Our teaching and routine-testing customers mix, look at and briefly keep small samples at the bench. We need a reusable test tube that can be closed, to sell to them as a set.

1. Volume: 500,000 sets a year, in steady call-offs.
2. Sample: 20 mL of water-based liquid, or dry powder, visible from all sides and mixed by turning the closed tube over.
3. Racks: it must fit customers' racks for standard 20 mm test tubes. These have round holes of 21 to 22 mm in a top plate 80 mm above a flat floor.
4. Storage: trays give 165 mm of height for the closed set.
5. Access: brushes and funnel stems up to 15 mm across must reach the inside.
6. Closure: no drop lost in 10 minutes upside down. Once closed over a full sample, it must stay shut by itself in rooms of 15 to 30 °C.
7. Handling: closed with a hand force of 50 N at most and opened with 30 N at most, by gloved hands, without tools. No edge may cut a glove.
8. Cleaning: whatever holds the sample must stay clear through 100 brush washes and autoclave runs at 121 °C. Open, it may go from a 95 °C bath into water at 20 °C. The closure is only wiped, with 70% ethanol or dilute bleach.
9. Mass: 30 g at most, empty and closed, because freight is charged by weight.
10. Shipping: empty and closed, from -10 to 50 °C.
11. Cost: aim for EUR 0.60 a set, packed.
12. Making: we are a general laboratory-ware maker. We mould plastics and rubber, machine, print and pack, and we press, blow and flame-work glass. Our suppliers cover tubing, sheet, wire, castings, compounds, caps and fittings.

---

The racks settle the first size: the outside is 20 mm. In the tightest hole, 21 mm, that leaves 0.5 mm a side. What remains is the material, the length, the ends, and above all how to close the tube. I plan for 22 mL, a tenth over the 20 mL asked, because people over-pour.

**A clear wall that survives the wash**

Moulded polypropylene would be cheap and would stand 121 °C, but it is hazy and brushes scratch it. Polycarbonate starts clear, then suffers from repeated steam and alkaline detergent. Glass meets the cleaning line, and the plunge from 95 to 20 °C decides which glass. For an instant chill the surface stress is at most E × expansion × 75 K / (1 - Poisson's ratio). Borosilicate 3.3 gives 64,000 × 3.3e-6 × 75 / 0.8 = 20 MPa; soda-lime gives about 60 MPa. I take borosilicate.

The wall is 1 mm, so the bore is 18 mm and passes the 15 mm brushes. A 1.5 mm wall would be tougher, but the glass alone would weigh about 26 g, which leaves 4 g for a closure. At 1 mm the glass comes to 7.9 cm³ × 2.23 = 17.6 g.

At half a million a year I could blow the tubes in moulds, but drawn tubing comes with the right diameter and an even wall, and leaves no seam to look through. It is cut to length, then one end is closed and blown round on a flame lathe while the mouth is melted smooth. That asks for a round shape, no sharp inside corner and no thick lump in the bottom. The bottom is therefore a crown of 12 mm radius running into the side through 8 mm, with the wall kept at 1 mm throughout so that it heats evenly. A flat bottom would let the tube stand, but puts a tight corner where heat stress and dirt collect. The racks do the standing.

The mouth is a plain half round of 0.5 mm radius. It cuts neither gloves nor the closure. A flared rim would be one more forming job, and nothing in the brief needs it.

**Closing a mouth that is never quite the same size**

Flame-worked tubing scatters by a few tenths of a millimetre. A screw cap would hold pressure best, but it needs a thread formed on every tube, plus a cap and usually a liner. The cost aim speaks against it. A push-on cap with a straight skirt is cheap, but its grip changes with every tenth of scatter. A tapered plug simply seats deeper: at 1 in 6 on the diameter, 0.2 mm of scatter moves it 1.2 mm.

The plug has to be soft. Polyethylene is roughly a hundred times stiffer than rubber, and at the same squeeze it would overload the glass. Silicone would stand steam, but the closure is only wiped, so I don't pay for that. I choose natural rubber of about 50 Shore A, which suits water, ethanol and a dilute bleach wipe.

The taper is a compromise. The half angle is 4.8 degrees, so the stopper locks while friction exceeds 0.084. At 1 in 3 that limit doubles to 0.167, and with a wet friction of about 0.25 each newton of squeeze would hold half as much. At 1 in 12 the scatter would move the seat 2.4 mm, and a tip with the same clearance would travel 14 mm before it touched.

The cone runs from 16.8 to 21.5 mm over 28 mm, before its edges are rounded. The tip enters with 0.6 mm a side. The cone meets the bore 7.1 mm up from the tip, and I seat the tip 13 mm below the mouth. That gives a seal band 5.4 mm long, squeezed by 0.9 mm on the diameter at its upper end, and leaves 15 mm to grip.

I estimate that the band presses on the glass with 59 N all round; samples must confirm it. With a dry friction of 0.5 the stopper holds 59 × (0.5 - 0.084) = 24.5 N. Over the 254 mm² bore that is 0.96 bar. With a factor of three, I rate the closed tube at 0.3 bar. Half the seal stroke would give about a third of the band force and hold only 8 N, barely the 7.6 N of the rating. Twice the stroke would need over 100 N to seat.

**The air under the stopper sets the length**

There is no vent, so pushing the stopper home compresses the air. There is no shoulder either, and a firm 60 N thumb with a twist may wedge it about 2.5 mm deeper. In a 132 mm tube, 22 mL stands 42 mm below the mouth. Seating gives 1.01 × 5.35 / 29.7 = 0.18 bar, and the extra 2.5 mm raises it to 1.01 × 7.85 / 27.2 = 0.29 bar. A 120 mm tube would trap 0.30 bar at the normal seat and 0.52 bar pushed hard. A 150 mm tube would trap less, but closes at exactly the 165 mm of the tray and takes 2.4 g more glass. So 132 mm it is, about the shortest that keeps to the rating as it is closed.

**Making the stopper and putting the set together**

The stopper is compression moulded, tip down. The taper is its own draft, and the flash falls at the large end, away from the seal. Injection would shorten loading, but the thick solid section still has to cure, and runners waste rubber. At a 15-minute cycle, 100 cavities make 400 an hour, or 1,250 hours a year. The tip carries two blind recesses, 4.5 mm across and 3 mm deep, with round floors that rinse clean. They end 4 mm short of the seal band, so the rubber behind the seal stays solid.

No finished part is bought, only tubing, rubber compound and enamel. The tube is printed with a white enamel made for borosilicate, which is fired on as the glass is annealed. It is then washed, dried and inspected, and a chipped mouth is rejected. The clean, dry stopper goes in tip first with a slight twist, with the glass held near the mouth. Samples are filled and inverted to find leaks, and sets are packed with dividers and a slip of directions: fill to the line, twist while pushing and before pulling, never use the palm, and heat the tube open.

**Check against the brief**

- Volume: to be tested; the stoppers take the 1,250 moulding hours above, but the flame-lathe hours aren't worked out yet.
- Sample: met; 22 mL leaves 42 mm free, and the brim volume is 32.7 mL.
- Racks: met; 20 mm in 21 to 22 mm holes, with 52 mm of glass above the plate.
- Tray height: met at 147 mm closed.
- Access: met; the bore is 18 mm.
- Upside down for 10 minutes: to be tested. The band presses at about 0.2 MPa, far above the trapped air and the water.
- Staying shut: to be tested, since the hold rests on an assumed friction. Over 20 mL, seating at 15 °C traps 0.14 bar, which grows to about 0.23 bar at 30 °C with the water vapour. After a 60 N push it reaches about 0.32 bar, just over my rating but well under what a dry seal holds. That excess stays until the stopper gets a shoulder to stop the deeper push.
- Push of 50 N: missed for a straight dry push, to be tested with a twist. Friction, wedge and air add up to 39 N, but rubber swells under the thumb, and a straight dry push could take 75 N. Twisting while pushing should lower it. A straight push would still miss, and less squeeze would hold less, so the directions packed with the set ask for the twist, which the brief leaves open; the buyer has still to be asked whether that will do.
- Pull of 30 N: to be tested; the working gives 24.5 N or less at the normal seat. Missed after a 60 N push, where the same working gives about 45 N; the user must twist first. The stopper needs a moulded shoulder that lands on the lip. It would stop the cone short in a wide bore, where 0.2 mm costs 1.2 mm of stroke, so the tubes must be sorted more closely by bore and its height worked out for the scatter left.
- Glove-safe edges: met; the mouth is a full half round.
- 100 washes and the 95 °C plunge: to be tested; the material is chosen for them, but the print on the glass must last them and the autoclave too.
- Wiping: missed at the tip; the rubber bears 70% ethanol, but a cloth won't reach the floors of the two recesses, so these must be made shallower or left out of the mould; to be tested for repeated bleach wipes, which slowly age natural rubber.
- Mass: met as drawn, at 27 g against 30 g; the shoulder must keep within the 3 g left.
- Shipping: to be tested, since the hold rests on the same friction; I rate the rubber from -20 to 70 °C, and an empty tube closed at 20 °C reaches only about 0.15 bar at 50 °C.
- Cost: not costed. Stock tubing, a plain mouth, two pieces and a moulded stopper without machining all serve it; the closer sorting, the print and the directions work against it.

Some weak spots are left. A wet seal band holds only about 0.38 bar, 1.3 times the rating rather than three, and an oily stopper may creep out, so the cone's taper and squeeze must be worked out again for a wet band before the mould is cut. Filled to 25 mm below the mouth, the tube traps 0.42 bar, and a wet stopper backs out. A filled tube must not be warmed closed above room temperature. A vent would lose drops upside down, so the glass carries a printed fill line at 20 mL and, above it, a warning to heat it open, at some extra cost. The line lies 2,000 / 254 = 8 mm below the 22 mL level, so 50 mm below the mouth and 82 mm up from the bottom, where it shows just above the rack plate. It is a thin ring, to be read from any side without hiding the sample. I estimate the lasting hoop stress at the mouth at 4.4 MPa, and 6.5 MPa after a hard push, against 7 MPa allowed; that margin is thin, so the stopper is never driven in with the palm. Someone will do it all the same, and the glass could break in the hand, so the shoulder must be proved against a palm. The stopper can't be steamed, and a loose tube rolls.

The model below still has the plain cone and both recesses, and leaves out the print. The shoulder, the recesses and the cone's taper and squeeze hold up its release, because they shape the stopper mould.

design.py (build123d, millimetres) builds the pieces and their assembly, and ends with product, the parts list, where each made piece names the folder of its shop programs. Its other words: bodies: what moves as one, the first standing still; joints: a tree, each at 0 in the pose drawn; holds_by: the pair that keeps a setting, or hand, or load; loose: taken away before the rest moves; order: each copy with the way it comes from, and how far; show: about six seconds of the product at work; stands: false if it is held, hung or bolted down; tube: a soft hose that may be pinched shut; yearly: how many are made in a year; spec: the ratings, loads, sizes and flows of such a product.

FILE: design.py
"""Rimless glass test tube with a solid rubber stopper."""

from math import asin, cos, degrees, pi, radians, sin

from build123d import *


# Tube: standard 20 mm test-tube stock, for rack holes of 21 to 22; it holds 22 mL of sample, and 32.7 to the brim
TUBE_D = 20
TUBE_LENGTH = 132
WALL = 1  # even in side and bottom
CROWN_R = 12  # the bottom is a little flatter than a hemisphere
KNUCKLE_R = 8  # blends the crown into the side
CROWN_ANGLE = degrees(asin((TUBE_D / 2 - KNUCKLE_R) / (CROWN_R - KNUCKLE_R)))
BORE = TUBE_D - 2 * WALL
BORE_AREA = pi * BORE**2 / 4
LIP_R = WALL / 2  # fire-polished mouth
HEADROOM = 42  # from the mouth down to a full sample

# Stopper: a self-locking cone with the trade's taper, about 1 in 6 on the diameter
TOP_D = 21.5
TIP_D = 16.8
STOPPER_LENGTH = 28
TOP_EDGE_R = 0.8
TIP_EDGE_R = 0.5
TAPER = (TOP_D - TIP_D) / STOPPER_LENGTH

# Two moulded recesses in the tip
RECESS_D = 4.5
RECESS_PITCH = 6
RECESS_DEPTH = 3  # blind, with a round floor that rinses clean, and well short of the seal band

# Seal: just under the lip the glass squeezes the cone by 0.9 on the diameter (5%)
SEATED_DEPTH = 13
SEAL_BAND = SEATED_DEPTH - LIP_R - (BORE - TIP_D) / TAPER
BAND_FORCE = 59  # N, all round, with which the seated rubber presses on the glass
BAND_GROWTH = 1.6  # that force rises with this power of the stroke, as the band both widens and tightens
DRY_FRICTION = 0.5
TWIST_FRICTION = 0.4

# Trapped air: over a full sample, seating gives 0.18 bar, and the whole overtravel 0.29
ATMOSPHERE = 0.101  # MPa
TIP_AIR = 190  # mm3, round the tip and in its recesses
AIR_COLUMN = HEADROOM - SEATED_DEPTH + TIP_AIR / BORE_AREA
# The rating is for a dry seal band, which holds 0.96 bar; a wet one lets go at 0.38, and so relieves the glass
RATED_BAR = 0.3
RATED_PUSH = round(RATED_BAR / 10 * BORE_AREA, 1)  # N, on the stopper

# Handling
LEAN = 45
STOPPER_TURN = 30
TWIST = 30  # frees the seal band
OVERTRAVEL = 2.5  # there is no shoulder: a firm thumb, 60 N, wedges it about so much deeper
PULL_OUT = 25  # lifts the tip well clear of the mouth
RACK_LIFT = 80
PINCH_BELOW_MOUTH = 30
WEIGHT = 0.48  # N, stoppered, with a full sample of water
BREAKAWAY_TORQUE = round(DRY_FRICTION * BAND_FORCE * BORE / 2)  # N mm
TWIST_TORQUE = round(TWIST_FRICTION * BAND_FORCE * BORE / 2)
IN, OUT = 1, -1


def make_tube():
    """Axis along z, the outside of the bottom at z = 0."""
    with BuildPart() as tube:
        with BuildSketch(Plane.XZ):
            with BuildLine():
                crown = CenterArc((0, CROWN_R), CROWN_R, -90, CROWN_ANGLE)
                knuckle = JernArc(crown @ 1, crown % 1, KNUCKLE_R, 90 - CROWN_ANGLE)
                side = Line(knuckle @ 1, (TUBE_D / 2, TUBE_LENGTH - LIP_R))
                lip = JernArc(side @ 1, side % 1, LIP_R, 180)
                inner_crown = CenterArc((0, CROWN_R), CROWN_R - WALL, -90, CROWN_ANGLE)
                inner_knuckle = JernArc(inner_crown @ 1, inner_crown % 1, KNUCKLE_R - WALL, 90 - CROWN_ANGLE)
                Line(inner_knuckle @ 1, lip @ 1)
                Line(crown @ 0, inner_crown @ 0)
            make_face()
        revolve(axis=Axis.Z)
    return tube.part


def make_stopper():
    """As moulded, before the glass squeezes it. Axis along z, the tip at z = 0."""
    with BuildPart() as stopper:
        Cone(TIP_D / 2, TOP_D / 2, STOPPER_LENGTH, align=(Align.CENTER, Align.CENTER, Align.MIN))
        with GridLocations(RECESS_PITCH, 0, 2, 1):
            Hole(RECESS_D / 2, RECESS_DEPTH - RECESS_D / 2)
            with Locations((0, 0, RECESS_DEPTH - RECESS_D / 2)):
                Sphere(RECESS_D / 2, mode=Mode.SUBTRACT)
        fillet(stopper.faces().sort_by(Axis.Z)[-1].edges(), TOP_EDGE_R)
        fillet(stopper.faces().sort_by(Axis.Z)[0].edges(), TIP_EDGE_R)
    return stopper.part


def hand_force(slide, way):
    """N to move the stopper IN or OUT: friction resists, and the cone's wedge and the trapped air push outward."""
    stroke = SEAL_BAND - slide
    squeeze = BAND_FORCE * (stroke / SEAL_BAND) ** BAND_GROWTH
    air = ATMOSPHERE * BORE_AREA * stroke / (AIR_COLUMN + slide)
    return round(DRY_FRICTION * squeeze + way * (squeeze * TAPER / 2 + air), 1)


AXIS = Vector(sin(radians(LEAN)), 0, cos(radians(LEAN)))
BOTTOM = Vector(0, 0, -(Rot(0, LEAN, 0) * make_tube()).bounding_box().min.Z)
HELD = Location(BOTTOM, (0, LEAN, 0))
MOUTH = BOTTOM + AXIS * TUBE_LENGTH
TUBE_GRIP = MOUTH - AXIS * PINCH_BELOW_MOUTH
STOPPER_TOP = MOUTH + AXIS * (STOPPER_LENGTH - SEATED_DEPTH)
STOPPER_GRIP = (MOUTH + STOPPER_TOP) / 2
STOPPER_TIP = MOUTH - AXIS * SEATED_DEPTH
SEAL = ["Stopper-1", "Tube-1"]

if __name__ == "__main__":
    assembly = Compound(children=[
        HELD * make_tube(),  # Tube-1
        HELD * Pos(0, 0, TUBE_LENGTH - SEATED_DEPTH) * Rot(0, 0, STOPPER_TURN) * make_stopper(),  # Stopper-1
    ])

product = {
    "name": "Rimless glass test tube with rubber stopper",
    "yearly": 500000,
    "pieces": {
        "Tube": {"folder": "tube", "material": "borosilicate glass 3.3", "finish": "clear"},
        "Stopper": {"folder": "stopper", "material": "rubber NR", "finish": "#455359 rubber"},
    },
    "bodies": {"tube": ["Tube-1"], "stopper": ["Stopper-1"]},
    "joints": [
        # It turns all round and comes right off; the seated rubber is drawn unsqueezed, into the glass
        {"name": "stopper", "type": "turn-slide", "on": "tube", "moves": "stopper", "at": MOUTH, "axis": AXIS,
         "range": {"slide": [-OVERTRAVEL, PULL_OUT]}, "loose": True, "holds_by": SEAL},
    ],
    "order": [{"put": ["Tube-1"]}, {"put": ["Stopper-1"], "from": AXIS, "travel": PULL_OUT}],
    "show": [
        {"move": {"stopper.turn": TWIST}, "seconds": 1},
        {"move": {"stopper.slide": PULL_OUT}, "seconds": 2},
        {"move": {"stopper.slide": SEAL_BAND}, "seconds": 2},
        {"move": {"stopper.slide": 0, "stopper.turn": 0}, "seconds": 1},
    ],
    "stands": False,
    "spec": {
        "grams": 27,
        "wetted": ["Tube-1", "Stopper-1"],
        "meets": ["water", "ethanol", "bleach"],  # bleach as a dilute wipe; only the bare tube is autoclaved
        "range_c": [-20, 70],  # what the rubber bears; a filled tube is warmed open, and not frozen
        "bar": RATED_BAR,
        "loads": [{"in": "Tube-1", "bar": RATED_BAR},
                  {"on": "Stopper-1", "newtons": RATED_PUSH, "way": AXIS, "at": STOPPER_TIP},
                  {"joint": "stopper.slide", "newtons": 60}],
        # Forces are for a full sample and a dry mouth; the rubber's swelling under the thumb is left out
        "acts": [
            {"act": "lift", "mate": "test tube rack", "grip": "Tube-1", "at": TUBE_GRIP, "by": ["weight"],
             "curve": [[0, 0], [1, WEIGHT], [RACK_LIFT, WEIGHT]], "source": "worked"},
            {"act": "twist stopper loose", "joint": "stopper.turn", "from": 0, "to": TWIST,
             "grip": "Stopper-1", "at": STOPPER_GRIP, "hold": "Tube-1", "by": [SEAL],
             "curve": [[0, 0], [5, BREAKAWAY_TORQUE], [10, TWIST_TORQUE], [TWIST, TWIST_TORQUE]], "source": "worked"},
            {"act": "pull stopper out", "joint": "stopper.slide", "from": 0, "to": PULL_OUT,
             "grip": "Stopper-1", "at": STOPPER_GRIP, "hold": "Tube-1", "by": [SEAL, "back pressure"],
             "curve": [[0, 0], [0.3, hand_force(0, OUT)], [SEAL_BAND / 2, hand_force(SEAL_BAND / 2, OUT)],
                       [SEAL_BAND, 0.1], [PULL_OUT, 0.1]], "source": "worked"},
            {"act": "push stopper in", "joint": "stopper.slide", "from": PULL_OUT, "to": 0,
             "grip": "Stopper-1", "at": STOPPER_TOP, "hold": "Tube-1", "by": [SEAL, "back pressure"],
             "curve": [[PULL_OUT, -0.1], [SEAL_BAND, 0], [SEAL_BAND / 2, hand_force(SEAL_BAND / 2, IN)],
                       [0, hand_force(0, IN)]], "source": "worked"},
            {"act": "put back in rack", "mate": "test tube rack", "grip": "Tube-1", "at": TUBE_GRIP, "by": ["weight"],
             "curve": [[RACK_LIFT, -WEIGHT], [1, -WEIGHT], [0, 0]], "source": "worked"},
        ],
    },
}
